**Hand-over after the visit: drive unit for one wheel**

The customer supplies axles and drive modules to builders of delivery trucks, building machines and off-road utility vehicles. They want an electric wheel hub drive: one sealed unit that carries the wheel, drives it, brakes it and holds its own power electronics. Their clients bolt it on and connect it, so it must arrive tested. They expect 200 a year.

**Work**
- 16 kW rated and 32 kW in short bursts
- 800 Nm rated at the wheel, 2,400 Nm for pulling away, 600 rpm at most
- 500 kg on each wheel, with shocks of three times that; the tyre's middle plane is 15 mm inboard of the wheel's bolting face
- Service brake of at least 1,000 Nm at 100 bar line pressure, plus a cable-operated parking brake

**Fits to**
- Wheel: 17 inch rim, 390 mm clear inside, 196 mm centre bore, six M12 x 1.5 studs on 222.25 mm, nuts 17 mm across flats
- Vehicle: plate with a 164 mm register 4 mm deep, eight M12 bolts on 140 mm, and a 110 mm opening for the connections
- Supply: 200 to 650 V DC, 12 V and CAN
- Coolant: water-glycol at 2 bar, 8 l/min, up to 60 °C, through 12 mm hoses

**Limits**
- 350 mm from the outermost face to the vehicle's plate
- 50 kg complete
- IP67, for mud and washing; -30 to +50 °C

**Money**

They will pay about €8,000 a unit, but no more than €20,000 for tooling. They expect the design to change after the first machines are out.

The designer's answer:

**Getting 2,400 Nm into a wheel**

Torque sets the layout. A motor that drives the wheel directly might have an air gap 300 mm across. At 97 kPa of gap shear, which is near the top for liquid cooling, it needs 2,400 / (2π × 0.15² × 97,000) = 0.175 m of length. Even a thin active ring, 30 mm of steel in all, then weighs π × 0.3 × 0.03 × 0.175 × 7,800 = 39 kg. That leaves 11 kg for brake, bearings, hub and electronics, so I gear it.

At 16:1 the motor gives 150 Nm, or 158 Nm with 5 % lost in the gears, and turns at 9,600 rpm. One planetary stage can't do it: the ring would need fifteen times the sun's teeth. Two stages of 4:1 can. Both use 21-tooth suns and planets and 63-tooth rings, module 1.5 at 25 degrees. At 200 units a year the price favours an equal split, because one set of cutters serves both stages.

The second stage decides the gear size. Each of four planet pins carries 2,400 / 4 / 0.0315 = 19 kN, so each mesh carries 9.5 kN. On teeth 41 mm wide, the plain contact formula gives about 1,670 MPa at peak and 960 MPa at rated torque. Three planets would raise the peak to 1,930 MPa. Case-hardened 16MnCr5 endures about 1,500 MPa, so it takes the rated figure continuously and the peak only for short times; tooth bending is still to be worked out. The first stage gets three planets 18 mm wide.

**A fixed tube, gears inside, wheel outside**

Gears and wheel bearings could stand end to end. The bearing pair is 57 mm long, and the finished unit is 310 mm, so that layout would reach 367 mm against 350. I nest them instead. A fixed 42CrMo4 spindle holds the rings in an internal spline and carries two tapered bearings, 127 x 165.9 mm, on its outside. Its wall between the spline and the bearing seats is 6.4 mm. The outer cup sits in a hub that fills the wheel's 196 mm bore. The pair's middle is 13 mm inboard of the wheel face, almost under the tyre, so the rows share the weight nearly evenly.

The last carrier bolts to the outer cover, and the cover turns the hub. Twenty-four M6 screws at 92 mm radius, at 9 kN each and a friction of 0.15, hold 24 × 9,000 × 0.15 × 0.092 = 2,980 Nm. Hollow dowels round every second screw back that up. Those twelve screws run on through the hub into the barrel, which carries the inner cup, the seal and the brake disc.

A brake on the motor shaft would need only a sixteenth of the torque, but a broken gear would then leave the wheel unbraked. So the disc goes on the wheel side: 310 mm across, with a bought floating caliper that has a parking lever. Its 38 mm piston gives 11.3 kN at 100 bar. With two faces, a pad friction of 0.4 and 131 mm radius, that is 1,190 Nm. The disc stands 2 mm clear of the barrel on twelve stainless bobbins, so little heat reaches the seal and bearing.

**The motor under the caliper**

The caliper's cylinder comes within about 103 mm of the axis, so the motor body is 196 mm across. From outside in, that radius holds a 3 mm jacket, 4 mm of water, a 5 mm housing wall and a 172 mm stator. The bought frameless kit has a 120 mm rotor 72 mm long. Its peak shear is 158 / (2π × 0.06² × 0.072) = 97 kPa, and a third of that at rated torque. The stator is shrunk in by 0.25 mm, which aluminium gives up only some 130 K above room temperature.

The rotor runs in a located 6007 and a spring-loaded 6005. The first sun slides into a spline in the shaft. Its 17.4 mm neck is the weakest section in that line, at 16 × 158,000 / (π × 17.4³) = 153 MPa. The second sun has no bearing and centres itself between its four planets.

The tooling limit and the changes to come speak against castings and forgings. Housings, cover, hub and barrel are turned and milled from aluminium, so a change costs a new program and no new die. 7075 goes where screws and dowels work hard, 6061 where water and heat pass. The one profile is the jacket's extrusion, because it brings the port boss with it.

Coolant enters under the motor and first crosses the floor of the inverter tray in two 8.5 mm passages below the power module. It then runs once round the stator in four parallel channels, 14 x 4 mm each. At 8 l/min that is 0.6 m/s. A dam between the two headers forces it all the way round.

**Wires, building and service**

At 200 V, 32 kW at 92 % efficiency draws 174 A. Two flat copper bars 14 x 2 mm join capacitor and 250 A module at 6 A/mm². The DC sockets, the signal socket and the earth lug sit in a recess inside the mounting spigot and stand up to 10 mm past the mounting face, through the plate's opening. The rear cover slides over the sockets, so no lead ties it when it is opened. Nothing electrical crosses the turning joint.

The motor is built first and its water way leak-tested. The first gear stage goes in next, then the spindle with its rings. Barrel with disc, hub and bearing nut follow. A tab washer locks the nut once the bearings are set. The cover brings the output carrier with it. Electronics and caliper come last. Oil is filled through two plugs in the cover, and notches let a blade lift the cover.

**Against the brief**

- Rated 16 kW and 800 Nm, peak 32 kW and 2,400 Nm: sized for, to be tested, above all for heat. The gears leave 15.2 of the motor's 16 kW; the customer must say which counts.
- 600 rpm: met at 650 V, at exactly the motor kit's 9,600 rpm, with no overspeed in hand, so its maker must state a margin; at 200 V the field weakening is to be worked out and tested.
- 500 kg with threefold shock: to be tested. At the vehicle's plate the shock gives 14.7 kN × 0.247 m = 3.6 kNm, or 13 kN on the worst M12 bolt. The rear cover's worst M8 sees 5.9 kN. Both are below normal class 8.8 preload, about 40 and 17 kN; bearing life, the planets' included, is still open and must be calculated.
- Brake: 1,190 Nm by calculation; this and the parking hold are to be tested.
- Length: met, 310 mm to the mounting face against 350.
- Rim: met. The caliper bracket reaches 185 mm from the axis, 10 mm inside the rim.
- Mass: met, 45 kg dry against 50; oil and coolant weigh far less than the difference.
- Wheel and vehicle fits: the studs match, but hub and cover are 196 mm like the wheel's bore, so both must be made smaller to slide in. On the vehicle's side the 163.98 mm spigot, the 140 mm bolt circle and the sockets within 96 mm fit, but the eight threads are drawn as M12 x 1.25; plain M12 bolts have a pitch of 1.75, so the threads must be changed to that. With the register 4 mm deep, the rear cover's screw heads clear the vehicle's plate by only 1 mm.
- 200 to 650 V and 12 V: provided for, to be tested. CAN: the eight-pin signal socket has contacts for it, but both boards are drawn bare, and all their circuits are still to be designed.
- Coolant: 2 bar puts 0.2 × 95 / 3 = 6.3 MPa in the jacket, against 240 for 6061, so the wall bears it. The barbs suit 12 mm hoses. Tightness, flow and temperatures at 60 °C inlet are to be tested.
- IP67 and -30 to +50 °C: to be tested. The shaft seals are low-temperature FKM.
- Arriving tested: the test run for each unit is still to be written.
- €8,000 and €20,000 tooling: not costed; quotes for parts and extrusion die are needed. Shared gear teeth, billet parts, one extrusion and a bought motor kit and caliper serve both.

Some weak spots stay open. The disc is trapped between hub and motor, so changing it means taking the hub off and setting the bearings again; I have to ask the customer whether that will do. The ring gears are tempered, not case-hardened, and see up to about 960 MPa at peak, so their wear needs watching and their life working out before release. Wheel nuts over 17 mm across flats need a socket that hits the drum. The walls beside the hub's dowel holes are only 2 mm thick, so their stress at peak torque needs a sum.

design.py (build123d, millimetres) builds the pieces and their assembly, and ends with product, the parts list, where each made piece names the folder of its shop programs. Its other words: bodies: what moves as one, the first standing still; joins: how the copies of a body hold; joints: a tree, each at 0 in the pose drawn; after: joints that move first; stops: copies that meet at the end of a range; couples: gears, screws, belts and cables; cables: drawn only; order: each copy with the way it comes from, and how far; show: about six seconds of the product at work; stands: false if it is held, hung or bolted down; mounted: what a wall, door or bench holds; planet: wheels on a carrier; part_of: the larger machine; carries: the load of its use; yearly: how many are made in a year; spec: the ratings, loads, sizes and flows of such a product; drives: what moves each axis; tools: tool points with their payload. Part 1 of 3:

FILE: design.py
"""Geared in-wheel drive, 16 kW: motor, two planetary stages, wheel bearings, inverter and disc brake."""
import math
from collections import namedtuple

from build123d import *


# Every round piece has its axis along z, and +z points inboard.
# Turned: from z = start, steps of (diameter, z where it ends[, chamfer or (its depth, its length)]); grooves of (z, width, diameter).
Turned = namedtuple("Turned", "start outside inside grooves", defaults=((), ()))
# Holes: at (x, y), from the face at z along way; a tapped one has its pitch and thread length; sink: (diameter, depth); flat: bored, without a drill's point.
Holes = namedtuple("Holes", "at z way d depth pitch thread sink flat", defaults=(0, 0, None, False))
Teeth = namedtuple("Teeth", "module count root tip")


def polar(r, angle):
    return r * math.cos(math.radians(angle)), r * math.sin(math.radians(angle))


def circle_of(count, r, start=0):
    return [polar(r, start + 360 * k / count) for k in range(count)]


def both_sides(x, y):
    return [(x, y), (-x, y)]


AXIS_HEIGHT = 155
STUD_ANGLE, CALIPER_ANGLE = 33.5, 30
COVER_AT, BARREL_AT, DISC_AT, BAND_AT, REAR_AT = -46, 14, 56, 215, 240
SPINDLE_AT, PLATE_AT, HOUSING_AT, STACK_AT, TRAY_AT = -26, 80, 88, 109, 198
CAGE_AT, RING2_AT, CARRIER_AT, RING1_AT, SHAFT_AT = -22, -13, 41, 55, 76

# ---- Fits and seals
PLAY, SPIGOT_PLAY, SLEEVE_PLAY, CHAMFER = 0.05, 0.12, 0.16, 0.5
SNUG, TIGHT, FIRM = 0.008, 0.03, 0.08  # interference of ball bearings, of pins, and of seals and knurls
DOWEL_PLAY = 0.1  # spigots centre the flanges; one piece holds the dowels, and the other gives them this play
SHRINK = 0.25  # of steel rings in aluminium that is heated to 140 C to take them; they stay tight up to that heat
CORD, GROOVE_W, GROOVE_DEPTH = 2, 2.65, 1.55  # radial O-ring grooves, ISO 3601-2; each ring is stretched 2.5 % over its groove
LEAD_IN, SEAL_BACK = (0.6, 1.6), 1.7  # the 20 degree mouth of a bore that takes an O-ring, and how far inside it the groove starts


def seal_groove(z, bore):
    return z, GROOVE_W, bore - 2 * GROOVE_DEPTH


# ---- Gearing: two stages of 4 to 1
# After hardening a gear shop grinds and crowns the flanks of suns and planets to ISO 1328 grade 6; they are drawn as hobbed
# The rings are cut from tempered steel and are not quenched, so they stay round; their nitriding is left out
PINION = Teeth(1.5, 21, 27.75, 34.5)  # suns and planets
ANNULUS = Teeth(1.5, 63, 92.4, 98.25)
RING_SPLINE, SPINDLE_SPLINE = Teeth(1.5, 74, 107.25, 114), Teeth(1.5, 74, 110, 114.2)
SUN_SPLINE_D, CARRIER_SPLINE = 33, Teeth(1.5, 21, 29.2, 33.2)
INPUT_SPLINE, SHAFT_SPLINE = Teeth(1, 20, 17.5, 22), Teeth(1, 20, 19, 22.4)
BACKLASH, SPLINE_LASH, RING_LASH, PRESSURE_ANGLE = 0.15, 0.06, 0.24, 25
PLANET_R = PINION.module * PINION.count
STAGE_RATIO = 1 + ANNULUS.count / PINION.count
PLANETS1, PLANETS2, PLANET1_W, PLANET2_W, RING1_W, RING2_W = 3, 4, 18, 41, 19, 44
PIN_D, NEEDLE_D, NEEDLES1_W, NEEDLES2_W = 15, 19, 17, 20  # needle cages K15x19, on pins of 15 h5
PLANET_BORE, PIN_HOLE_D = NEEDLE_D + 0.02, PIN_D - TIGHT  # 19 G6; the pins' press comes off their holes
THRUST_D, THRUST_T, THRUST_SUNK, END_PLAY = 22, 1, 0.5, 0.2  # thrust washers DIN 988 15 x 22, half sunk in the input planets
PLANET1_SIDE, PLANET2_SIDE = THRUST_T - THRUST_SUNK + END_PLAY, THRUST_T + END_PLAY  # the output planets are flat, so their washers slide into the carrier one by one

# ---- Bearings and lip seals as (bore, outside, width)
WHEEL_BEARING, CUP_W = (127, 165.9, 18.3), 13.5  # LL225749 / LL225710
CONE_SEAT_D = WHEEL_BEARING[0] - 0.03  # 127 g6: the cones stand still and slide on the spindle
B6007, B6005 = (35, 62, 14), (25, 47, 12)
HUB_SEAL, INPUT_SEAL = (140, 170, 12), (35, 52, 7)  # DIN 3760
# The output sun has no bearing: it centres itself between its four planets, and bronze buttons hold it endwise
BUTTON_D, BUTTON_T, CROWN, SUN_FLOAT = 16, 5, (10, 1), 0.3
BUTTON = Turned(0, [(BUTTON_D + TIGHT, BUTTON_T), (CROWN[0], BUTTON_T + CROWN[1], 0.3)])

# ---- Outer cover
DRUM_D, PILOT_D, SPIGOT_L = 196, 172, 6
SCREW_R, SCREWS = 92, 24
FLUTE_R, FLUTE_AT, FLUTE_END, FLUTE_BLEND = 7, 98.5, -2, 2
FLUTES = circle_of(SCREWS, FLUTE_AT, 180 / SCREWS)
COVER_T, SEAT_Z, SCALLOP_R, CROWN_D = 13, 6.5, 5.8, 181
CAGE_D, COVER_H = 91, CAGE_AT - COVER_AT
RIBS, RIB_W, RIB_ANGLE, POCKET_DEPTH, POCKET_CORNER = 12, 5, -7.5, 7, 3.2
POCKET_ROWS = (30, 51), (55, 77)
PLUG_R, PLUG_ANGLE, PLUG_LAND = 78, RIB_ANGLE + 60, 9
GEAR_ANGLE = RIB_ANGLE + 45  # the planet pins stand between the ribs
CAGE_SCREW_R = 37
PRY_ANGLES, PRY_W, PRY_DEPTH = (97.5, 277.5), 8, 1.5  # notches in two flutes, where a blade lifts the cover off its O-ring
# Friction under the screws carries the torque, and hollow dowels round them back it in shear: (bore, outside, length)
HUB_BUSH, BUSH_SEATS = (6.4, 8, 8), (3.5, 5)
COVER = Turned(-2, [(48, 0, 1.5), (CROWN_D, SEAT_Z), (DRUM_D, COVER_T, 0.2), (PILOT_D - SPIGOT_PLAY, COVER_T + SPIGOT_L), (CAGE_D, COVER_H)],
               [(0, COVER_H - BUTTON_T), (BUTTON_D, COVER_H)], [seal_groove(COVER_T + SEAL_BACK, PILOT_D)])
COVER_HOLES = Holes(circle_of(SCREWS, SCREW_R), SEAT_Z, 1, 6.6, COVER_T - SEAT_Z)
PLUG_HOLES = Holes(circle_of(2, PLUG_R, PLUG_ANGLE), 0, 1, 10, COVER_T + SPIGOT_L, 1, 13, (15, 3))  # DIN 908 M10 x 1
COVER_PIN_HOLES = Holes(circle_of(PLANETS2, PLANET_R, GEAR_ANGLE), COVER_H, -1, PIN_HOLE_D, 13, flat=True)
COVER_TAPS = Holes(circle_of(PLANETS2, CAGE_SCREW_R, GEAR_ANGLE + 45), COVER_H, -1, 6, 14, 1, 12)
COVER_SEATS = Holes(COVER_HOLES.at[::2], COVER_T, -1, HUB_BUSH[1] + DOWEL_PLAY, BUSH_SEATS[0], flat=True)

# ---- Hub
STUDS, STUD_CIRCLE, STUD_D, STUD_L, KNURL_D = 6, 222.25, 12, 42, 13
LOBE_R, LOBE_BLEND, LOBE_FLARE = 12, 14, 15
HUB_FRONT, OUTER_CUP_AT = COVER_AT + COVER_T, 3
HUB = Turned(HUB_FRONT, [(DRUM_D, BARREL_AT, 0)],
             [(PILOT_D, HUB_FRONT + SPIGOT_L + 0.5, LEAD_IN), (WHEEL_BEARING[1] - SHRINK, OUTER_CUP_AT), (157, BARREL_AT - SPIGOT_L - 0.5), (PILOT_D, BARREL_AT, LEAD_IN)])
STUD_HOLES = Holes(circle_of(STUDS, STUD_CIRCLE / 2), BARREL_AT, -1, KNURL_D, BARREL_AT)
LONG_SCREWS, SHORT_SCREWS = COVER_HOLES.at[::2], COVER_HOLES.at[1::2]  # every second screw runs on into the barrel
HUB_HOLES = Holes(LONG_SCREWS, HUB_FRONT, 1, 6.6, BARREL_AT - HUB_FRONT)
HUB_TAPS = Holes(SHORT_SCREWS, HUB_FRONT, 1, 6, 19, 1, 16)
HUB_SEATS = Holes(LONG_SCREWS, HUB_FRONT, 1, HUB_BUSH[1], BUSH_SEATS[1], flat=True), Holes(LONG_SCREWS[::2], BARREL_AT, -1, HUB_BUSH[1] + DOWEL_PLAY, BUSH_SEATS[1], flat=True)

# ---- Barrel and disc
BARREL_D, BARREL_L, BARREL_RIM_Z, BARREL_RIM_D = 184, DISC_AT - BARREL_AT, 35, 198
BARREL_RIBS, BARREL_BLEND = (26, 14), 3.2  # behind the studs, and between them
INNER_CUP_Z = 9
BARREL = Turned(-SPIGOT_L, [(PILOT_D - SPIGOT_PLAY, 0), (DRUM_D, BARREL_RIM_Z, 0), (BARREL_RIM_D, BARREL_L, 0.3)],
                [(157, INNER_CUP_Z), (WHEEL_BEARING[1] - SHRINK, BARREL_L - HUB_SEAL[2]), (HUB_SEAL[1], BARREL_L)], [seal_groove(-SEAL_BACK - GROOVE_W, PILOT_D)])
BARREL_TAPS = Holes(LONG_SCREWS, 0, 1, 6, 15.5, 1, 13.5)
BARREL_SEATS = Holes(HUB_SEATS[1].at, 0, 1, HUB_BUSH[1], BUSH_SEATS[0], flat=True)
# The disc touches neither barrel nor seal: it stands on twelve stainless bobbins, which centre it, drive it and pass little heat
BOBBIN_D, BOBBIN_SEAT, HEAT_GAP = 10, 4, 2
BOBBIN = Turned(0.3 - BOBBIN_SEAT, [(BOBBIN_D - PLAY, 0, 0.2), (14, HEAT_GAP, 0.2), (BOBBIN_D - PLAY, HEAT_GAP + BOBBIN_SEAT - 0.3, 0.2)], [(8.2, HEAT_GAP + BOBBIN_SEAT - 0.3, 0)])
DISC_TAPS = Holes(circle_of(12, SCREW_R), BARREL_L, -1, 8, 22.5, 1.25, 20.5)
RIM_SEATS = Holes(DISC_TAPS.at, BARREL_L, -1, BOBBIN_D, BOBBIN_SEAT, flat=True)
DISC_D, DISC_T, DISC_BORE = 310, 11.5, 164
DISC = Turned(0, [(DISC_D, DISC_T)], [(BARREL_RIM_D + 2 * HEAT_GAP, HEAT_GAP), (DISC_BORE, DISC_T)])
DISC_HOLES = Holes(DISC_TAPS.at, DISC_T, -1, BOBBIN_D, DISC_T, sink=(14, 5))
CROSS_HOLES = Holes([p for r, turn in ((140, 0), (126, -8), (112, -16)) for p in circle_of(12, r, turn)], DISC_T, -1, 6, DISC_T)

# ---- Spindle, bearing nut and tab washer
MOTOR_D, FLANGE_T, FLANGE_SCREW_R, FLANGE_SCREWS, PLATE_SPIGOT_D = 196, 10, 86, 16, 118
PLATE_SPIGOT_L = PLATE_AT - RING1_AT - RING1_W
SPINDLE_L = PLATE_AT - SPINDLE_AT
OUTER_CONE_AT, INNER_CONE_AT = OUTER_CUP_AT - WHEEL_BEARING[2], BARREL_AT + INNER_CUP_Z + WHEEL_BEARING[2]
NUT_THREAD, NUT_PITCH, NUT_THREAD_L, NUT_D, NUT_T = 125, 2, 11.5, 146, 9
NUT_SLOTS, NUT_SLOT_W, NUT_SLOT_R, RELIEF_W = 6, 12, 68, 3
SNAP_RING = (104.3, 112.3, 2.5)
SPINDLE = Turned(0, [(NUT_THREAD, NUT_THREAD_L + RELIEF_W, 1.3), (CONE_SEAT_D, INNER_CONE_AT - SPINDLE_AT), (HUB_SEAL[0], SPINDLE_L - FLANGE_T, 1), (MOTOR_D, SPINDLE_L)],
                 [(SPINDLE_SPLINE.root, SPINDLE_L - PLATE_SPIGOT_L - 0.5), (PLATE_SPIGOT_D, SPINDLE_L, LEAD_IN)],
                 [(NUT_THREAD_L, RELIEF_W, 122), (RING2_AT - SPINDLE_AT - 2.65, 2.65, SNAP_RING[1])])
TAB_SLOT_W, TAB_SLOT_R, TAB_SLOT_L = 8, 60, 12
FLANGE_HOLES = Holes(circle_of(FLANGE_SCREWS, FLANGE_SCREW_R), SPINDLE_L - FLANGE_T, 1, 9, FLANGE_T, sink=(14, 5))
DOWEL_D, DOWEL_L = 5, 24  # ISO 8734; unevenly spaced, so that each flange fits one way only
FLANGE_DOWEL_ANGLES = [360 * (k + 0.5) / FLANGE_SCREWS for k in (0, 4, 8, 11)]
SPINDLE_DOWELS = Holes([polar(FLANGE_SCREW_R, a) for a in FLANGE_DOWEL_ANGLES], SPINDLE_L, -1, DOWEL_D + DOWEL_PLAY, 7)
WASHER_T, WASHER_D, WASHER_BORE, KEY_TAB_W, LOCK_TAB_W, LOCK_TAB_H, LOCK_TAB_R = 1.5, 136, 125.4, 7.6, 11.4, 8, 70
LOCK_TABS = 11  # against six slots they lock the nut every 0.03 of its travel
TAB_END_R = LOCK_TAB_R + LOCK_TAB_H - 3 * WASHER_T + math.pi / 2 * 1.5 * WASHER_T
NUT = Turned(0, [(NUT_D, NUT_T, 1)], [(NUT_THREAD, NUT_T, 0.2)])

# ---- Carriers, suns and pins
CHEEK_T, CAGE_L, WINDOW_W, WINDOW_CORNER = 9, 62, 40, 5.2
WINDOW_L = PLANET2_W + 2 * PLANET2_SIDE
CAGE = Turned(0, [(CAGE_D, CAGE_L)], [(27, CHEEK_T), (36, CAGE_L)])
CAGE_PIN_HOLES = Holes(circle_of(PLANETS2, PLANET_R), CAGE_L, -1, PIN_HOLE_D, CAGE_L, sink=(18.5, 2))
CAGE_HOLES = Holes(circle_of(PLANETS2, CAGE_SCREW_R, 45), CAGE_L, -1, 6.6, CAGE_L, sink=(11, 7))
CARRIER_T, CARRIER_HUB_T, CIRCLIP = RING1_AT - CARRIER_AT, 11, (31.3, 39, 1.5)  # DIN 471 33 x 1.5
CLIP_GROOVE_W, CIRCLIP_ROOM_D = 1.6, 44.5  # the carrier's recess takes the circlip's lugs while it is spread over the spline
CARRIER = Turned(0, [(90, CARRIER_T)], [(CARRIER_SPLINE.root, CARRIER_HUB_T, 0.3), (CIRCLIP_ROOM_D, CARRIER_T)])
CARRIER_HOLES = Holes(circle_of(PLANETS1, PLANET_R), CARRIER_T, -1, PIN_HOLE_D, CARRIER_T)


def headed_pin(length, head_d, head_t):
    """A planet pin with a grinding relief under its head."""
    return Turned(0, [(PIN_D, length, 0.8), (head_d, length + head_t)], grooves=[(length - 0.9, 0.9, PIN_D - 0.6)])


OUTPUT_PIN_OUT = 12  # into the cover
INPUT_PIN = headed_pin(CARRIER_T + PLANET1_W + 2 * PLANET1_SIDE, 23, 3)
OUTPUT_PIN = headed_pin(OUTPUT_PIN_OUT + CAGE_L - CAGE_PIN_HOLES.sink[1], 18, CAGE_PIN_HOLES.sink[1])
SUN2_AT, SUN_SEAT = CAGE_AT + CROWN[1] + SUN_FLOAT, 7.5
SUN2_L, SUN2_TEETH_Z, SUN2_SPLINE_Z = RING1_AT - SUN2_AT, RING2_AT + 0.5 - SUN2_AT, CARRIER_AT - SUN2_AT
SUN2 = Turned(0, [(19, SUN2_TEETH_Z), (PINION.tip, SUN2_SPLINE_Z, 0.2), (SUN_SPLINE_D, SUN2_L, 0.3)],
              [(0, SUN2_L - SUN_SEAT - 1.5), (13, SUN2_L - SUN_SEAT), (BUTTON_D, SUN2_L)], [(SUN2_SPLINE_Z + CARRIER_HUB_T, CLIP_GROOVE_W, CIRCLIP[0])])
# The input sun slides into the rotor's spline and is shut in between the shaft's end and the second button
SUN1_AT, SUN1_PILOT_D, NECK_D, NECK_BLEND = RING1_AT - SUN_SEAT + BUTTON_T + CROWN[1] + SUN_FLOAT, 14, 17.4, 1.5
SUN1_TEETH, SUN1_SPLINE = (RING1_AT + 1 - SUN1_AT, SHAFT_AT - SUN1_AT), (40, 56)
SUN1 = Turned(0, [(CROWN[0], SUN1_TEETH[0]), (PINION.tip, SUN1_TEETH[1], 0.3), (NECK_D, SUN1_SPLINE[0]),
                  (INPUT_SPLINE.tip, SUN1_SPLINE[1] - 2, 0), (INPUT_SPLINE.tip, SUN1_SPLINE[1], 1), (SUN1_PILOT_D - PLAY, 70.5)])
SPACER_L = RING1_AT - RING2_AT - RING2_W - END_PLAY
SPACER = Turned(0, [(109.8, SPACER_L)], [(102, SPACER_L)])
THRUST_SEAT_D = THRUST_D + 0.3
PLANET1 = Turned(0, [(PINION.tip, PLANET1_W, 0.3)], [(THRUST_SEAT_D, THRUST_SUNK, 0), (PLANET_BORE, PLANET1_W - THRUST_SUNK, 0.2), (THRUST_SEAT_D, PLANET1_W, 0)])
PLANET2 = Turned(0, [(PINION.tip, PLANET2_W, 0.3)], [(PLANET_BORE, PLANET2_W, 0.2)])


def ring_blank(width):
    return Turned(0, [(RING_SPLINE.tip, width, 0.3)], [(ANNULUS.root, width, 0.3)])


# ---- Motor: 48 slots, 8 poles
STATOR_D, ROTOR_D, AIR_GAP, STACK_L, ROTOR_BORE = 172, 120, 0.7, 72, 45
SLOTS, SLOT_R, SLOT, END_TURNS = 48, 68.5, (13, 4), (124, 153, 13)
SLOT_LINER = 0.3  # room for the insulation at the floor and the mouth of each slot, which isn't drawn
POLES, MAGNET_R, MAGNET = 8, 52, (6, 34)
FRONT_BEARING_AT, REAR_BEARING_AT, RESOLVER_AT = 89, 184, 203
KEYS, KEY_W, KEY_H, KEY_L, KEY_DEPTH = 2, 14, 9, 56, 5.5  # DIN 6885 A, opposite each other for balance
BALANCE_RING = 80, 118, 6  # shuts the magnets in at each end; the finished rotor is drilled there to G2.5 at 9600 rpm
LOCK_PIN_D, LOCK_PIN_L, LOCK_PIN_R, LOCK_PIN_ANGLE, NOTCH_L = 3, 28, 84, 26.25, 8  # ISO 2338; clocks the stator while its housing is hot
RESOLVER_D, RESOLVER_BORE, RESOLVER_T = 37, 10, 7
KEY_Z, SHAFT_L = STACK_AT + STACK_L / 2 - SHAFT_AT, RESOLVER_AT + RESOLVER_T + 1 - SHAFT_AT
SHAFT_SPLINE_Z, CHIP_ROOM = (17, 34), 6
SHAFT_CLIP = (33, 41, 1.5)  # DIN 471 35 x 1.5; holds the rotor in its front bearing, which slides over the seal's track
SHAFT = Turned(0, [(INPUT_SEAL[0] - PLAY, FRONT_BEARING_AT - SHAFT_AT, 1), (B6007[0] + SNUG, FRONT_BEARING_AT + B6007[2] - SHAFT_AT, 0), (42, STACK_AT - 3 - SHAFT_AT), (52, STACK_AT - SHAFT_AT),
                   (ROTOR_BORE + 2 * TIGHT, STACK_AT + STACK_L - SHAFT_AT), (31, REAR_BEARING_AT - SHAFT_AT), (B6005[0] + SNUG, REAR_BEARING_AT + B6005[2] - SHAFT_AT),
                   (14, RESOLVER_AT - SHAFT_AT), (RESOLVER_BORE + TIGHT, SHAFT_L)],
               [(23, SHAFT_SPLINE_Z[0]), (SHAFT_SPLINE.root, SHAFT_SPLINE_Z[1] + CHIP_ROOM + 1), (SUN1_PILOT_D, 49), (0, SHAFT_L)],
               [(SHAFT_SPLINE_Z[1], CHIP_ROOM, 23), (FRONT_BEARING_AT - SHAFT_AT - CLIP_GROOVE_W, CLIP_GROOVE_W, SHAFT_CLIP[0])])
RESOLVER_FLAT = 4.2

# ---- Front end plate with the caliper's ears
PLATE_T, PLATE_PILOT_D, PLATE_PILOT_L, PLATE_BOSS_D, PLATE_H = HOUSING_AT - PLATE_AT, 159, 5.5, 76, 27
PLATE_SPIGOT_BORE, SHAFT_HOLE_D = 102, 48  # a sleeve backs the bearing's inner ring through the hole while the rotor is pressed in, and the spread circlip follows
SEAL_SEAT_L = 6.5  # its shoulder keeps the seal clear of the shaft's circlip
BORE_CLIP, BORE_CLIP_Z = (55, 65, 2), FRONT_BEARING_AT + B6007[2] - PLATE_AT  # DIN 472 62 x 2
PLATE = Turned(-PLATE_SPIGOT_L, [(PLATE_SPIGOT_D - SPIGOT_PLAY, 0), (MOTOR_D, PLATE_T, 0), (PLATE_PILOT_D - SPIGOT_PLAY, PLATE_T + PLATE_PILOT_L), (PLATE_BOSS_D, PLATE_H)],
               [(PLATE_SPIGOT_BORE, 0, 0), (INPUT_SEAL[1], SEAL_SEAT_L), (SHAFT_HOLE_D, FRONT_BEARING_AT - PLATE_AT, 0), (B6007[1], PLATE_H)],
               [(BORE_CLIP_Z, 2.15, BORE_CLIP[1]), seal_groove(-SEAL_BACK - GROOVE_W, PLATE_SPIGOT_D), seal_groove(PLATE_T + SEAL_BACK, PLATE_PILOT_D)])
EAR_X, EAR_Y, EAR_R, EAR_Z, EAR_T, EAR_ROOT_R, EAR_STEP_R = 93, 73, 13, 4, 12, 99, 103
EAR_HOLES = Holes([(EAR_X, EAR_Y), (EAR_X, -EAR_Y)], EAR_Z + EAR_T, -1, 13, EAR_T)
PLATE_HOLES = Holes(FLANGE_HOLES.at, PLATE_T, -1, 9, PLATE_T)
PLATE_DOWELS = Holes(SPINDLE_DOWELS.at, PLATE_T, -1, DOWEL_D - TIGHT, PLATE_T)  # pressed in here, where the metal is wide
# The gear case breathes through a riser in the plate, near the top and between two screws
BREATHER_ANGLE, BREATHER_SEAT_R, BREATHER_R = -78.75, 97.5, 47.5
BREATHER_TAP = Holes([(0, 0)], 0, 1, 6, BREATHER_SEAT_R - BREATHER_R, 0.75, 8.5)
BREATHER_HOLE = Holes([polar(BREATHER_R, BREATHER_ANGLE)], 0, 1, 5, PLATE_T / 2 + 1)

# ---- Stator housing, cooling jacket and all behind them; their +y points at the floor
# The coolant goes from the inlet through the inverter's floor to the long header, once round the stator, and out from the short header
PORT_ANGLE = 30
BAND_D, TRAY_FLANGE_T, REAR_SCREW_R = 202, 3, 93.5
JACKET_L, HOUSING_L = BAND_AT - HOUSING_AT, REAR_AT - TRAY_FLANGE_T - HOUSING_AT
# Both sealed bores are stepped, so that no O-ring is pushed over a cross hole
JACKET_BORE, JACKET_NOSE_D, JACKET_MOUTH_D, JACKET_SEALS = 190, 188, 192, (4, 114.5)
TRAY_D, SKIRT_D, SKIRT_L, SKIRT_SEAT_L = 174, 172.4, 16, 6
RIB_D = JACKET_BORE - 0.4  # the ribs swell over the shrunk-in stator
CHANNELS, CHANNEL_Z, CHANNEL_W, CHANNEL_PITCH, CHANNEL_D, CHANNEL_ARC, CHANNEL_END_D = 4, 20, 14, 19.5, 182, (101, 439), 63
CHANNELS_END = CHANNEL_Z + (CHANNELS - 1) * CHANNEL_PITCH + CHANNEL_W
PORT_THREAD, PORT_PITCH, INLET, OUTLET = 16, 1.5, (13, 105), (29, 84)  # ISO 9974 M16 x 1.5, at (x, z)
TRANSFER_D, TRANSFERS = 10, both_sides(*INLET)  # through the housing to the tray and back
DAM_W, HEADER_W, HEADER_Y, HEADER_CORNER = 9, 32, 90.5, 5.2
HEADERS = (1, CHANNELS_END), (-1, INLET[1] + 6)  # (side, z where it ends)
SKIRT_Z = TRAY_AT - SKIRT_L - HOUSING_AT
HOUSING = Turned(0, [(JACKET_NOSE_D - SLEEVE_PLAY, 10), (RIB_D, CHANNELS_END + 2, 0.3), (JACKET_BORE - SLEEVE_PLAY, JACKET_L, ((JACKET_BORE - SLEEVE_PLAY - RIB_D) / 2, 1)), (BAND_D, HOUSING_L, 1)],
                 [(PLATE_PILOT_D, STACK_AT - HOUSING_AT, LEAD_IN), (STATOR_D - SHRINK, STACK_AT + STACK_L - HOUSING_AT, ((SKIRT_D - STATOR_D + SHRINK) / 2, 1)),
                  (SKIRT_D, SKIRT_Z + SKIRT_SEAT_L + 0.2, ((TRAY_D - SKIRT_D) / 2, 2.2)), (TRAY_D, HOUSING_L, LEAD_IN)],
                 [seal_groove(z, bore) for z, bore in zip(JACKET_SEALS, (JACKET_NOSE_D, JACKET_BORE))])
FRONT_TAPS = Holes(circle_of(FLANGE_SCREWS, FLANGE_SCREW_R, -PORT_ANGLE), 0, 1, 8, 17, 1.25, 14.5)
FRONT_DOWELS = Holes([polar(FLANGE_SCREW_R, a - PORT_ANGLE) for a in FLANGE_DOWEL_ANGLES], 0, 1, DOWEL_D + DOWEL_PLAY, 11)
LOCK_PIN_HOLE = Holes([polar(LOCK_PIN_R, LOCK_PIN_ANGLE)], 0, 1, LOCK_PIN_D - 0.02, STACK_AT - HOUSING_AT)
REAR_TAPS = Holes(circle_of(12, REAR_SCREW_R), HOUSING_L, -1, 8, 18, 1.25, 15.5)
REAR_DOWEL_D, REAR_DOWEL_L, REAR_DOWEL_ANGLES = 8, 17, (45, 135, 225, 309, 345)  # their ends stand out between the screw heads
SHANK_D, SHANK_L = 5, 10  # each is stepped down for the housing's thin wall, and is pressed in to its shoulder
REAR_DOWEL = Turned(-SHANK_L, [(SHANK_D + TIGHT, 0, (0.3, 0.8)), (REAR_DOWEL_D - DOWEL_PLAY, REAR_DOWEL_L)])
REAR_DOWELS = Holes([polar(REAR_SCREW_R, a) for a in REAR_DOWEL_ANGLES], HOUSING_L, -1, SHANK_D, SHANK_L + 2)
JACKET = Turned(0, [(MOTOR_D, JACKET_L, 0)], [(JACKET_NOSE_D, 9.5, LEAD_IN), (JACKET_BORE, JACKET_SEALS[1] + 5, LEAD_IN), (JACKET_MOUTH_D, JACKET_L)])
BOSS_Z, BOSS_Y, BOSS_BLEND = 72, 110, 8
BOSS_OUTLINE = [(74, 38), (97, 78), (41.5, BOSS_Y), (-27, BOSS_Y), (-27, 80)]
SET_SCREW_Z, SET_SCREW_D, SET_SCREW_L, SET_SCREW_Y = 123, 5, 16, 92

# ---- Inverter tray, rear cover and power stage
# Earth: the tray is bare, and the faces of cover and housing that are clamped to its flange are masked in anodising
TRAY_BORE, SKIRT_BORE, BEARING_BOSS_D, FLOOR_T, TRAY_L = 165, 162, 66, 12, REAR_AT - TRAY_AT  # heat paste under the module is not drawn
FLOOR_AT = TRAY_AT + FLOOR_T
TRAY = Turned(-SKIRT_L, [(SKIRT_D - SPIGOT_PLAY, SKIRT_SEAT_L - SKIRT_L, 0.3), (TRAY_D - SPIGOT_PLAY, TRAY_L - TRAY_FLANGE_T, 0.3), (BAND_D, TRAY_L, 0.2)],
              [(B6005[1], 0), (30, RESOLVER_AT - TRAY_AT), (RESOLVER_D, FLOOR_T), (TRAY_BORE, TRAY_L, LEAD_IN)], [seal_groove(1.2 - SKIRT_L, SKIRT_D), seal_groove(FLOOR_T + 2, TRAY_D)])
# The floor is the module's cold plate: two passages run under it, fed and drained by a gallery on each side
PASSAGE_D, PASSAGES_Y = 8.5, (28, 46)
GALLERY_D, GALLERY_Z, GALLERY_W, GALLERY_ARCS, GALLERY_END_D = 168, -9, 20, ((15, 80), (100, 165)), 40
BRIDGE, BRIDGE_Y, BRIDGE_FOOT = (120, 34, 9), 37, 4
PHASES_X, PHASE_TERMINAL_Y, POST_Y, POST_D = (-24, 0, 24), 48, 66.5, 8
DC_TERMINALS, CAPACITOR_TERMINALS = both_sides(40, 26), both_sides(40, -10)
# The module's pins: gate and source of each switch, the drains of the three high switches, and its thermistor
PIN_PITCH, SWITCH_Y, SWITCHES_X = 2.54, 38, {"UH": -45, "UL": -33, "VH": -6.5, "VL": 7, "WL": 32, "WH": 45}
DRAIN_PINS, THERMISTOR_PINS = [(x, 51) for x in (-43.5, -12, 43.5)], [(12, 51 - k * PIN_PITCH) for k in (0, 1)]
MODULE_PINS = [(x + side * PIN_PITCH / 2, SWITCH_Y) for x in SWITCHES_X.values() for side in (-1, 1)] + DRAIN_PINS + THERMISTOR_PINS
CAPACITOR_W, CAPACITOR_H, BAR_T, BAR_W, LINK_W, LUG_T, LUG_REACH, LUG_H = 104, 17, 2, 14, 11, 2.5, 14, 15
BUSH_OUT, BUSH_HEAD_D = 3.5, 13  # with the counterbores, 10 of creepage and 6.5 of air from each post to the tray
BUSH = Turned(-BUSH_OUT, [(10.9, FLOOR_T), (BUSH_HEAD_D, FLOOR_T + BRIDGE[2])], [(POST_D + 0.2, FLOOR_T + BRIDGE[2], 0)])
POST_HOLES = Holes([(x, POST_Y) for x in PHASES_X], 0, 1, 11, FLOOR_T, sink=(19, 5))
TRANSDUCER, TRANSDUCER_Y, TRANSDUCER_EARS = (70, 26, 8.5), 55.5, both_sides(41, 58.5)  # a Hall cell in a slit core round each post
SENSOR_X, SENSOR_D, SENSOR_L, SENSOR_AT = 69, 4, 22, STACK_AT + STACK_L + 7
SENSOR_HOLE = Holes([(SENSOR_X, 0)], 0, 1, 7, FLOOR_T)
BRIDGE_FEET, CAPACITOR_FEET = both_sides(55.5, BRIDGE_Y), both_sides(56, -16)
FOOT_TAPS = Holes(BRIDGE_FEET + CAPACITOR_FEET, 0, 1, 4, FLOOR_T, 0.7, FLOOR_T)
# Each board is the part of a disc beyond y = edge; the control board is turned half round
BOARD_R, BOARD_T, STANDOFF_H, GATE_EDGE, CONTROL_EDGE = 81, 1.6, 20, 3, 23
GATE_HOLES, CONTROL_HOLES = both_sides(72, 10) + both_sides(40, 66), both_sides(68, 29) + both_sides(58, 48)
STANDOFFS = GATE_HOLES + [(-x, -y) for x, y in CONTROL_HOLES]
SMALL_TAPS = Holes(STANDOFFS + TRANSDUCER_EARS, 0, 1, 3, FLOOR_T, 0.5, FLOOR_T)
RESOLVER_TAPS = Holes(both_sides(28, 0), FLOOR_T, -1, 3, 9.5, 0.5, 8)
# JST GH sockets on the boards' straight edges: (x on the board, pins)
SOCKETS = {"Gate": (-52, 14), "Drive": (52, 14), "Resolver": (0, 6), "Current": (-44, 5), "Thermistor": (-58, 2)}
SOCKET_DEPTH, SOCKET_H = 7, 4.3
# No lead ties the rear cover: it slides over the M12 insert on the control board and over the two DC sockets on the busbars
INSERT_D, INSERT_L, INSERT_Y, DC_NECK_D, DC_SOCKETS = 10, 26, 42, 20, both_sides(22, CAPACITOR_TERMINALS[0][1])
MOUNT_D, MOUNT_CIRCLE, REAR_T, REAR_H, REAR_BLEND, RECESS_D, RECESS_Z = 164, 140, 9, 22, 4, 116, 14  # vehicle face: spigot 164 h7, 8 x M12 x 1.25
REAR = Turned(-SPIGOT_L, [(TRAY_BORE - SPIGOT_PLAY, 0), (BAND_D - 2, REAR_T, 0.2), (MOUNT_D - 0.02, REAR_H, 1)],
              [(157, 0), (0, RECESS_Z), (RECESS_D, REAR_H, 1)], [seal_groove(-SEAL_BACK - GROOVE_W, TRAY_BORE)])
TRAY_HOLES = Holes(REAR_TAPS.at, TRAY_L, -1, 8.5, TRAY_FLANGE_T)
REAR_HOLES = Holes(REAR_TAPS.at, REAR_T, -1, 8.5, REAR_T)
TRAY_DOWELS = Holes(REAR_DOWELS.at, TRAY_L, -1, REAR_DOWEL_D, TRAY_FLANGE_T)
REAR_COVER_DOWELS = Holes(REAR_DOWELS.at, REAR_T, -1, REAR_DOWEL_D, REAR_T)
TRAY_JACKS = Holes(circle_of(2, REAR_SCREW_R, 15), TRAY_L, -1, 6, TRAY_FLANGE_T, 1, TRAY_FLANGE_T)  # M6 screws in these push tray and cover off their O-rings
REAR_JACKS = Holes(circle_of(2, REAR_SCREW_R, 105), REAR_T, -1, 6, REAR_T, 1, REAR_T)
MOUNT_TAPS = Holes(circle_of(8, MOUNT_CIRCLE / 2, 22.5), REAR_H, -1, 12, 18, 1.25, 16)
DC_HOLES = Holes(DC_SOCKETS, RECESS_Z, -1, DC_NECK_D + 0.5, RECESS_Z)
SIGNAL_TAP = Holes([(0, -INSERT_Y)], RECESS_Z, -1, 16, RECESS_Z, 1.5, RECESS_Z)
VENT_TAP = Holes([(0, 16)], RECESS_Z, -1, 12, RECESS_Z, 1.5, RECESS_Z)
EARTH_Y = 40
EARTH_TAP = Holes([(LUG_REACH, EARTH_Y)], RECESS_Z, -1, 6, 11, 1, 9)  # blind; its seat is left bare of anodising

# ---- Caliper: x points away from the wheel's axis, z = 0 is the wheel face
PAD_R, PAD_W, LINING_T, BACKING_T, PAD_GAP, WEAR = 154.5, 88, 10, 4.5, 0.2, 10
PAD_FOOT_X, PAD_FOOT_R = 112, 100  # the pads' foot is rounded to pass the bracket's beam
PAD_EAR_X, PAD_EAR_W, PAD_EAR_SPAN = 134.5, 11, 104
OUTER_PAD_AT, INNER_PAD_AT = DISC_AT - PAD_GAP, DISC_AT + DISC_T + PAD_GAP
PAD_T, SHIM_T, SHIM_R = LINING_T + BACKING_T, 0.5, 117
FINGER_Z, PISTON_AT = OUTER_PAD_AT - PAD_T - SHIM_T, INNER_PAD_AT + PAD_T + SHIM_T
PISTON_X, PISTON_D, PISTON_L, CYLINDER_D, CYLINDER_Z = 131, 38, 40, 52, (94, 150)
GUIDE_X, GUIDE_Y, GUIDE_D, RAIL_END, ARM_Z, ARM_T = 160, 65, 9, 96, 119, 12
GUIDES = [(GUIDE_X, GUIDE_Y), (GUIDE_X, -GUIDE_Y)]
LEG_Y, LEG_TOP, LEG_T, CLIP_T, CLIP_L = 46, 148, 14, 0.5, 12
BEAM_T, BEAM_GAP, BEAM_STEP_Y = 13, 1, 34  # the beam joins the bracket's bolted legs, between the motor and the inner pad
CLIPS_Z = 35, 48, 77
BRAKE_PORT, BLEEDER = (161, -10, 136), (164, 12, 148)


# ---- Features that many pieces share
def contour(start, steps, inside=False):
    """The (radius, z) corners of a row of steps, with every outer corner chamfered."""
    points, way = [], -1 if inside else 1
    for k, (d, end, *own) in enumerate(steps):
        r, z = d / 2, steps[k - 1][1] if k else start
        size = (own[0] if own else CHAMFER) if d else 0
        deep, long = size if isinstance(size, tuple) else (size, size)
        first = deep and (k == 0 or way * (d - steps[k - 1][0]) > 0)
        last = deep and (k == len(steps) - 1 or way * (d - steps[k + 1][0]) > 0)
        points += [(r - way * deep, z), (r, z + long)] if first else [(r, z)]
        points += [(r, end - long), (r - way * deep, end)] if last else [(r, end)]
    return list(dict.fromkeys((round(r, 6), round(z, 6)) for r, z in points))


def diameter_at(steps, z):
    return next((step[0] for step in steps if z < step[1]), 0)


def groove_mouth(shape, groove):
    """The diameter that a groove is cut into."""
    z, width, d = groove
    return min((diameter_at(steps, z + width / 2) for steps in (shape.outside, shape.inside)), key=lambda mouth: abs(mouth - d))


def half_section(shape):
    inside = shape.inside or [(0, shape.outside[-1][1])]
    with BuildSketch(Plane.XZ) as sketch:
        Polygon(*contour(shape.start, shape.outside), *contour(shape.start, inside, True)[::-1], align=None)
        for z, width, d in shape.grooves:
            mouth = groove_mouth(shape, (z, width, d))
            with Locations(((d + mouth) / 4, z + width / 2)):
                Rectangle(abs(mouth - d) / 2, width, mode=Mode.SUBTRACT)
    return sketch.sketch


def turned(shape):
    with BuildPart() as piece:
        revolve(half_section(shape), Axis.Z)
    return piece.part


def hole_shape(holes):
    """One hole along +z: counterbore, thread, core hole and the drill's point."""
    core = (holes.d - holes.pitch) / 2
    point = 0 if holes.flat else core * math.tan(math.radians(20))
    with BuildPart() as hole:
        Cylinder(core, holes.depth, align=STANDING)
        if point:
            with Locations((0, 0, holes.depth)):
                Cone(core, 0, point, align=STANDING)
        if holes.thread:
            Cylinder(holes.d / 2, holes.thread, align=STANDING)
        if holes.sink:
            Cylinder(holes.sink[0] / 2, holes.sink[1], align=STANDING)
    return hole.part


def drilled(*patterns):
    shapes = [Rot(90 - 90 * holes.way, 0, 0) * hole_shape(holes) for holes in patterns]
    return [Pos(x, y, holes.z) * shape for holes, shape in zip(patterns, shapes) for x, y in holes.at]


def flank(teeth, thinner, points=5):
    """(radius, half angle) up an involute flank."""
    pitch_r, alpha = teeth.module * teeth.count / 2, math.radians(PRESSURE_ANGLE)
    base_r = pitch_r * math.cos(alpha)
    at_base = (math.pi * teeth.module / 2 - thinner) / (2 * pitch_r) + math.tan(alpha) - alpha
    low = max(base_r, teeth.root / 2)
    radii = [low + (teeth.tip / 2 - low) * k / (points - 1) for k in range(points)]
    rolls = [math.acos(min(base_r / r, 1)) for r in radii]
    return [(r, math.degrees(at_base - math.tan(roll) + roll)) for r, roll in zip(radii, rolls)]


def toothed(teeth, thinner, z=0):
    """The outline of a toothed wheel, with a tooth on +x."""
    side, pitch, root = flank(teeth, thinner, 3), 360 / teeth.count, teeth.root / 2
    foot, up, down = side[0][1], [polar(r, -half) for r, half in side], [polar(r, half) for r, half in side[::-1]]
    with BuildLine() as tooth:
        ThreePointArc(*up)
        ThreePointArc(up[-1], (teeth.tip / 2, 0), down[0])
        ThreePointArc(*down)
        if side[0][0] > root:
            Line(polar(root, -foot), up[0])
            Line(down[-1], polar(root, foot))
        ThreePointArc(*[polar(root, turn) for turn in (foot, pitch / 2, pitch - foot)])
    return Face(Wire([Pos(0, 0, z) * Rot(0, 0, k * pitch) * edge for k in range(teeth.count) for edge in tooth.edges()]))


def tooth_gaps(teeth, lash, z):
    """What a hob takes from a blank."""
    wheel = toothed(teeth._replace(tip=teeth.tip + 0.1), lash / 2, z)
    return Face(Wire.make_circle(teeth.tip / 2 + 1, Plane.XY.offset(z)), [wheel.outer_wire()])


def lobed(d, places, r):
    """A disc with flared lobes."""
    with BuildSketch() as sketch:
        Circle(d / 2)
        for x, y in places:
            reach, angle = math.hypot(x, y), math.degrees(math.atan2(y, x))
            dx, dy = polar(r, 90 - LOBE_FLARE)
            root = d / 2 - 10
            half = dy + (reach + dx - root) * math.tan(math.radians(LOBE_FLARE))
            with BuildLine(Rot(0, 0, angle)):
                Polyline((reach + dx, dy), (root, half), (root, -half), (reach + dx, -dy))
                ThreePointArc((reach + dx, -dy), (reach + r, 0), (reach + dx, dy))
            make_face()
        fillet(corners_on(sketch, d / 2), LOBE_BLEND)
    return sketch.sketch


def arc_groove(floor_d, end_d, arc):
    """A groove part of the way round a drum; its ends run out in circles of end_d."""
    with BuildSketch() as sketch:
        with BuildLine():
            floor = CenterArc((0, 0), floor_d / 2, arc[0], arc[1] - arc[0])
            start, end = JernArc(floor @ 0, -(floor % 0), end_d / 2, 32) @ 1, JernArc(floor @ 1, floor % 1, end_d / 2, -32) @ 1
            ThreePointArc(start, polar(start.length, sum(arc) / 2), end)
        make_face()
    return sketch.sketch


def corners_on(sketch, r):
    """Where straight edges meet the circle of radius r."""
    return [v for v in sketch.edges().filter_by(GeomType.LINE).vertices() if abs(math.hypot(v.X, v.Y) - r) < 1e-3]


STANDING, HANGING = (Align.CENTER, Align.CENTER, Align.MIN), (Align.CENTER, Align.CENTER, Align.MAX)
FLIP = Rot(180, 0, 0)
BREATHER_SEAT = Rot(0, 0, BREATHER_ANGLE) * Pos(BREATHER_SEAT_R, 0, PLATE_T / 2) * Rot(0, 90, 0)


# ---- The wheel side
def cover_pocket(row, plug_side=0):
    """One pocket about +x; beside an oil plug it leaves a land."""
    half = 180 / RIBS
    apex = RIB_W / 2 / math.sin(math.radians(half))
    with BuildSketch() as sketch:
        with Locations((apex, 0)):
            Polygon((0, 0), polar(DRUM_D, -half), polar(DRUM_D, half), align=None)
        with Locations(Rot(0, 0, 180)):
            Circle(row[1], mode=Mode.INTERSECT)
            Circle(row[0], mode=Mode.SUBTRACT)
        if plug_side:
            with Locations(polar(PLUG_R, plug_side * half)):
                Circle(PLUG_LAND, mode=Mode.SUBTRACT)
        fillet(sketch.vertices(), POCKET_CORNER)
    return sketch.sketch


def cover_pockets():
    """Each kind of pocket, with the angles at which it stands."""
    half = 180 / RIBS
    angles = [PLUG_ANGLE + half * (2 * k + 1) for k in range(RIBS)]
    after, before = angles[::RIBS // 2], angles[RIBS // 2 - 1::RIBS // 2]
    inner, outer = POCKET_ROWS
    return [(cover_pocket(inner), angles), (cover_pocket(outer), [a for a in angles if a not in after + before]),
            (cover_pocket(outer, -1), after), (cover_pocket(outer, 1), before)]


def make_outer_cover():
    with BuildPart() as cover:
        revolve(half_section(COVER), Axis.Z)
        with BuildSketch():
            for pocket, angles in cover_pockets():
                with Locations(*[Rot(0, 0, angle) for angle in angles]):
                    add(pocket)
        extrude(amount=POCKET_DEPTH, mode=Mode.SUBTRACT)
        with Locations(*FLUTES):
            Cylinder(FLUTE_R, COVER_T, align=STANDING, mode=Mode.SUBTRACT)
        with BuildSketch(Plane.XY.offset(COVER_T)):
            with PolarLocations(FLUTE_AT, len(PRY_ANGLES), PRY_ANGLES[0]):
                SlotCenterToCenter(2 * FLUTE_R, PRY_W)
        extrude(amount=-PRY_DEPTH, mode=Mode.SUBTRACT)
        with Locations(*COVER_HOLES.at):
            Cylinder(SCALLOP_R, SEAT_Z, align=STANDING, mode=Mode.SUBTRACT)
        add(drilled(COVER_HOLES, PLUG_HOLES, COVER_PIN_HOLES, COVER_TAPS, COVER_SEATS), mode=Mode.SUBTRACT)
    return cover.part


def hub_flange():
    return lobed(DRUM_D, STUD_HOLES.at, LOBE_R)


def make_hub():
    with BuildPart() as flute:
        with Locations((0, 0, FLUTE_END)):
            Cylinder(FLUTE_R, FLUTE_END - HUB_FRONT, align=HANGING)
        fillet(flute.edges().sort_by(Axis.Z)[-1], FLUTE_BLEND)
    with BuildPart() as hub:
        revolve(half_section(HUB), Axis.Z)
        with BuildSketch():
            add(hub_flange())
            Circle(SCREW_R, mode=Mode.SUBTRACT)
        extrude(amount=BARREL_AT)
        with PolarLocations(FLUTE_AT, SCREWS, 180 / SCREWS):
            add(flute.part, mode=Mode.SUBTRACT)
        add(drilled(STUD_HOLES, HUB_HOLES, HUB_TAPS, *HUB_SEATS), mode=Mode.SUBTRACT)
    return hub.part


def barrel_bay():
    """The hollow between a wide and a narrow rib."""
    wide, narrow = BARREL_RIBS
    with BuildSketch() as sketch:
        Polygon((0, 0), polar(DRUM_D * 0.6, 0), polar(DRUM_D * 0.6, 180 / STUDS), align=None)
        Circle(BARREL_D / 2, mode=Mode.SUBTRACT)
        Rectangle(2 * DRUM_D, wide, mode=Mode.SUBTRACT)
        Rectangle(2 * DRUM_D, narrow, rotation=180 / STUDS, mode=Mode.SUBTRACT)
        fillet(corners_on(sketch, BARREL_D / 2), BARREL_BLEND)  # round roots
    return sketch.sketch


def make_barrel():
    bay = barrel_bay()
    with BuildPart() as barrel:
        revolve(half_section(BARREL), Axis.Z)
        with BuildSketch():
            with PolarLocations(0, STUDS):
                add(bay)
            mirror(about=Plane.XZ)
        extrude(amount=BARREL_RIM_Z, mode=Mode.SUBTRACT)
        add(drilled(BARREL_TAPS, BARREL_SEATS, DISC_TAPS, RIM_SEATS), mode=Mode.SUBTRACT)
    return barrel.part


def make_brake_disc():
    with BuildPart() as disc:
        revolve(half_section(DISC), Axis.Z)
        add(drilled(DISC_HOLES, CROSS_HOLES), mode=Mode.SUBTRACT)
    return disc.part


def make_disc_bobbin():
    return turned(BOBBIN)


# ---- Spindle and gears
def make_spindle():
    with BuildPart() as spindle:
        revolve(half_section(SPINDLE), Axis.Z)
        extrude(toothed(SPINDLE_SPLINE, -SPLINE_LASH / 2), SPINDLE_L, dir=(0, 0, 1), mode=Mode.SUBTRACT)
        with BuildSketch(Plane.YZ.offset(TAB_SLOT_R)):
            SlotCenterToCenter(2 * TAB_SLOT_L, TAB_SLOT_W, rotation=90)
        extrude(amount=5, mode=Mode.SUBTRACT)
        add(drilled(FLANGE_HOLES, SPINDLE_DOWELS), mode=Mode.SUBTRACT)
    return spindle.part


def nut_slot():
    with BuildSketch() as sketch:
        with Locations((NUT_SLOT_R + NUT_SLOT_W / 2, 0)):
            RectangleRounded(NUT_SLOT_W, NUT_SLOT_W, 2.2)
    return sketch.sketch


def make_bearing_nut():
    with BuildPart() as nut:
        revolve(half_section(NUT), Axis.Z)
        with BuildSketch():
            with PolarLocations(0, NUT_SLOTS):
                add(nut_slot())
        extrude(amount=NUT_T, mode=Mode.SUBTRACT)
    return nut.part


def washer_outline(tab_end):
    """The tab washer in the flat: a key tab inside on +x; of the lock tabs outside, the one on -x is folded."""
    with BuildSketch() as sketch:
        Circle(WASHER_D / 2)
        Rectangle(tab_end, LOCK_TAB_W, align=(Align.MAX, Align.CENTER))
        with Locations(*[Rot(0, 0, 360 * k / LOCK_TABS) for k in range(1, LOCK_TABS)]):
            Rectangle(TAB_END_R, LOCK_TAB_W, align=(Align.MAX, Align.CENTER))
        Circle(WASHER_BORE / 2, mode=Mode.SUBTRACT)
        with Locations((TAB_SLOT_R + 0.3, 0)):
            Rectangle(4, KEY_TAB_W, align=(Align.MIN, Align.CENTER))
    return sketch.sketch

def make_tab_washer():
    bend_x = LOCK_TAB_R - WASHER_T
    with BuildPart() as washer:
        extrude(washer_outline(bend_x), WASHER_T)
        root = washer.faces().filter_by(Plane.YZ).sort_by(Axis.X)[0]
        revolve(root, Axis((-bend_x, 0, -WASHER_T), (0, -1, 0)), 90)
        extrude(washer.faces().sort_by(Axis.Z)[0], LOCK_TAB_H - 2 * WASHER_T)
    return washer.part


def ring_gear(width):
    spline, teeth = toothed(RING_SPLINE, RING_LASH / 2), toothed(ANNULUS, -BACKLASH / 2)
    with BuildPart() as ring:
        extrude(Face(spline.outer_wire(), [teeth.outer_wire()]), width, dir=(0, 0, 1))
    return ring.part


def make_input_ring_gear():
    return ring_gear(RING1_W)


def make_output_ring_gear():
    return ring_gear(RING2_W)


def make_ring_spacer():
    return turned(SPACER)


def planet(blank, width):
    with BuildPart() as gear:
        revolve(half_section(blank), Axis.Z)
        extrude(tooth_gaps(PINION, BACKLASH, 0), width, dir=(0, 0, 1), mode=Mode.SUBTRACT)
    return gear.part


def make_input_planet():
    return planet(PLANET1, PLANET1_W)


def make_output_planet():
    return planet(PLANET2, PLANET2_W)


def make_input_pin():
    return turned(INPUT_PIN)


def make_output_pin():
    return turned(OUTPUT_PIN)


def make_thrust_button():
    return turned(BUTTON)


def make_input_sun():
    with BuildPart() as sun:
        revolve(half_section(SUN1), Axis.Z)
        neck = sun.edges().filter_by(GeomType.CIRCLE).filter_by(lambda edge: math.isclose(edge.radius, NECK_D / 2))
        fillet(neck.sort_by(Axis.Z)[0], NECK_BLEND)
        for teeth, lash, (start, end) in ((PINION, BACKLASH, SUN1_TEETH), (INPUT_SPLINE, SPLINE_LASH, SUN1_SPLINE)):
            extrude(tooth_gaps(teeth, lash, start), end - start, dir=(0, 0, 1), mode=Mode.SUBTRACT)
    return sun.part


def make_output_sun():
    with BuildPart() as sun:
        revolve(half_section(SUN2), Axis.Z)
        extrude(tooth_gaps(PINION, BACKLASH, SUN2_TEETH_Z), SUN2_L - SUN2_TEETH_Z, dir=(0, 0, 1), mode=Mode.SUBTRACT)
    return sun.part


def make_input_carrier():
    with BuildPart() as carrier:
        revolve(half_section(CARRIER), Axis.Z)
        extrude(toothed(CARRIER_SPLINE, 0), CARRIER_HUB_T, dir=(0, 0, 1), mode=Mode.SUBTRACT)
        add(drilled(CARRIER_HOLES), mode=Mode.SUBTRACT)
    return carrier.part


def make_output_carrier():
    post = (CAGE_D + 1 - WINDOW_W) / 2
    with BuildPart() as cage:
        Box(CAGE_D + 1, CAGE_D + 1, CAGE_L, align=STANDING)
        with BuildSketch(Plane.XY.offset(CHEEK_T)):
            Circle(CAGE_D)
            with GridLocations(WINDOW_W + post, WINDOW_W + post, 2, 2):
                Rectangle(post, post, mode=Mode.SUBTRACT)
        extrude(amount=WINDOW_L, mode=Mode.SUBTRACT)
        feet = [edge for edge in cage.edges().filter_by(Plane.XY) if WINDOW_W / 2 in (round(abs(edge.center().X), 3), round(abs(edge.center().Y), 3))]
        fillet(feet, WINDOW_CORNER)
        revolve(half_section(CAGE), Axis.Z, mode=Mode.INTERSECT)
        add(drilled(CAGE_PIN_HOLES, CAGE_HOLES), mode=Mode.SUBTRACT)
    return cage.part


# ---- The motor's body
def plate_outline():
    return lobed(MOTOR_D, EAR_HOLES.at, EAR_R)


def breather_flat():
    with BuildSketch() as sketch:
        with PolarLocations(BREATHER_SEAT_R, 1, BREATHER_ANGLE):
            Rectangle(5, 30, align=(Align.MIN, Align.CENTER))
    return sketch.sketch


def make_front_end_plate():
    with BuildPart() as plate:
        extrude(plate_outline(), EAR_Z + EAR_T)
        with Locations((0, 0, PLATE_T)):
            Cylinder(EAR_ROOT_R, EAR_T, align=STANDING, mode=Mode.SUBTRACT)
        with BuildSketch():
            Circle(MOTOR_D)
            Circle(EAR_STEP_R, mode=Mode.SUBTRACT)
        extrude(amount=EAR_Z, mode=Mode.SUBTRACT)
        Cylinder(FLANGE_SCREW_R, PLATE_T, align=STANDING, mode=Mode.SUBTRACT)
        revolve(half_section(PLATE), Axis.Z)
        extrude(breather_flat(), PLATE_T, mode=Mode.SUBTRACT)
        add(BREATHER_SEAT * FLIP * hole_shape(BREATHER_TAP), mode=Mode.SUBTRACT)
        add(drilled(EAR_HOLES, PLATE_HOLES, PLATE_DOWELS, BREATHER_HOLE), mode=Mode.SUBTRACT)
    return plate.part


def port_side(y):
    """A plane under the housing that looks along -y; its own x and y are the housing's x and z."""
    return Plane.XZ.offset(-y)


def header_outline(side, end):
    with BuildSketch() as sketch:
        with Locations((side * (DAM_W + HEADER_W) / 2, (CHANNEL_Z + end) / 2)):
            RectangleRounded(HEADER_W, end - CHANNEL_Z, HEADER_CORNER)
    return sketch.sketch


def make_stator_housing():
    channel, headers = arc_groove(CHANNEL_D, CHANNEL_END_D, CHANNEL_ARC), [header_outline(*header) for header in HEADERS]
    with BuildPart() as housing:
        revolve(half_section(HOUSING), Axis.Z)
        with BuildSketch(*[Plane.XY.offset(CHANNEL_Z + k * CHANNEL_PITCH) for k in range(CHANNELS)]):
            add(channel)
        extrude(amount=CHANNEL_W, mode=Mode.SUBTRACT)
        with BuildSketch(port_side(HEADER_Y)):
            add(headers)
        extrude(amount=-10, mode=Mode.SUBTRACT)
        with BuildSketch(port_side(JACKET_BORE / 2)):
            with Locations(*TRANSFERS):
                Circle(TRANSFER_D / 2)
        extrude(amount=20, mode=Mode.SUBTRACT)
        with BuildSketch(port_side(SET_SCREW_Y)):
            with Locations((0, SET_SCREW_Z)):
                Circle(SET_SCREW_D / 2 + 0.1)
        extrude(amount=-3, mode=Mode.SUBTRACT)
        add(drilled(FRONT_TAPS, FRONT_DOWELS, LOCK_PIN_HOLE, REAR_TAPS, REAR_DOWELS), mode=Mode.SUBTRACT)
    return housing.part


def make_rear_dowel():
    return turned(REAR_DOWEL)


def jacket_outline():
    with BuildSketch() as sketch:
        Polygon(*BOSS_OUTLINE, align=None)
        fillet(sketch.vertices(), 4)
        Circle(MOTOR_D / 2)
        fillet(corners_on(sketch, MOTOR_D / 2), BOSS_BLEND)
    return sketch.sketch


def make_cooling_jacket():
    with BuildPart() as jacket:
        revolve(half_section(JACKET), Axis.Z)
        with BuildSketch(Plane.XY.offset(BOSS_Z)):
            add(jacket_outline())
            Circle(MOTOR_D / 2 - 1, mode=Mode.SUBTRACT)
        extrude(amount=JACKET_L - BOSS_Z)
        with BuildSketch(port_side(BOSS_Y)):
            with Locations(INLET, OUTLET):
                Circle(PORT_THREAD / 2)
            with Locations((0, SET_SCREW_Z)):
                Circle(SET_SCREW_D / 2)
        extrude(amount=25, mode=Mode.SUBTRACT)
    return jacket.part


def make_rotor_shaft():
    key = make_rotor_key()
    with BuildPart() as shaft:
        revolve(half_section(SHAFT), Axis.Z)
        extrude(toothed(SHAFT_SPLINE, -SPLINE_LASH / 2, SHAFT_SPLINE_Z[0]), SHAFT_SPLINE_Z[1] - SHAFT_SPLINE_Z[0], dir=(0, 0, 1), mode=Mode.SUBTRACT)
        with Locations((0, 0, KEY_Z)), PolarLocations(ROTOR_BORE / 2 - KEY_DEPTH, KEYS):
            add(key, mode=Mode.SUBTRACT)
        with Locations((RESOLVER_FLAT, 0, RESOLVER_AT - SHAFT_AT)):
            Box(2, RESOLVER_BORE, RESOLVER_T + 1, align=(Align.MIN, Align.CENTER, Align.MIN), mode=Mode.SUBTRACT)
    return shaft.part


# ---- The inverter
def make_inverter_tray():
    galleries = [arc_groove(GALLERY_D, GALLERY_END_D, arc) for arc in GALLERY_ARCS]
    with BuildPart() as tray:
        revolve(half_section(TRAY), Axis.Z)
        with BuildSketch():  # room for the end turns
            Circle(SKIRT_BORE / 2)
            Circle(BEARING_BOSS_D / 2, mode=Mode.SUBTRACT)
        extrude(amount=-SKIRT_L, mode=Mode.SUBTRACT)
        for gallery in galleries:
            extrude(Pos(0, 0, GALLERY_Z) * gallery, GALLERY_W, dir=(0, 0, 1), mode=Mode.SUBTRACT)
        with BuildSketch(Plane.YZ):
            with Locations(*[(y, FLOOR_T / 2) for y in PASSAGES_Y]):
                Circle(PASSAGE_D / 2)
        extrude(amount=TRAY_D / 2, both=True, mode=Mode.SUBTRACT)
        add(drilled(TRAY_HOLES, TRAY_DOWELS, TRAY_JACKS, POST_HOLES, SENSOR_HOLE, FOOT_TAPS, SMALL_TAPS, RESOLVER_TAPS), mode=Mode.SUBTRACT)
    return tray.part


def make_rear_cover():
    with BuildPart() as cover:
        revolve(half_section(REAR), Axis.Z)
        flange_face = cover.edges().filter_by(GeomType.CIRCLE).filter_by_position(Axis.Z, REAR_T, REAR_T)
        fillet(flange_face.sort_by(SortBy.RADIUS)[0], REAR_BLEND)
        add(drilled(REAR_HOLES, REAR_COVER_DOWELS, REAR_JACKS, MOUNT_TAPS, DC_HOLES, SIGNAL_TAP, VENT_TAP, EARTH_TAP), mode=Mode.SUBTRACT)
    return cover.part


def strap(length, width, holes):
    """A flat conductor along +y with a hole at each end."""
    with BuildSketch() as sketch:
        with Locations((0, length / 2)):
            SlotCenterToCenter(length, width, rotation=90)
        for y, d in zip((0, length), holes):
            with Locations((0, y)):
                Circle(d / 2, mode=Mode.SUBTRACT)
    return sketch.sketch


def busbar_outline():
    return strap(DC_TERMINALS[0][1] - CAPACITOR_TERMINALS[0][1], BAR_W, (6.6, 5.5))


def link_outline():
    return strap(POST_Y - PHASE_TERMINAL_Y, LINK_W, (5.5, 5.5))


def make_busbar():
    with BuildPart() as bar:
        extrude(busbar_outline(), BAR_T)
    return bar.part


def make_phase_link():
    with BuildPart() as link:
        extrude(link_outline(), BAR_T)
    return link.part


def make_phase_bush():
    return turned(BUSH)


def board_outline(edge):
    with BuildSketch() as sketch:
        Circle(BOARD_R)
        split(bisect_by=Plane.XZ.offset(-edge), keep=Keep.BOTTOM)
        fillet(sketch.vertices(), 2)
    return sketch.sketch


def make_control_board():
    with BuildPart() as board:
        extrude(board_outline(CONTROL_EDGE), BOARD_T)
        with Locations(*CONTROL_HOLES):
            Hole(1.6)
    return board.part


def make_gate_board():
    with BuildPart() as board:
        extrude(board_outline(GATE_EDGE), BOARD_T)
        with Locations(*GATE_HOLES):
            Hole(1.6)
        with Locations(*MODULE_PINS):
            Hole(0.5)
    return board.part
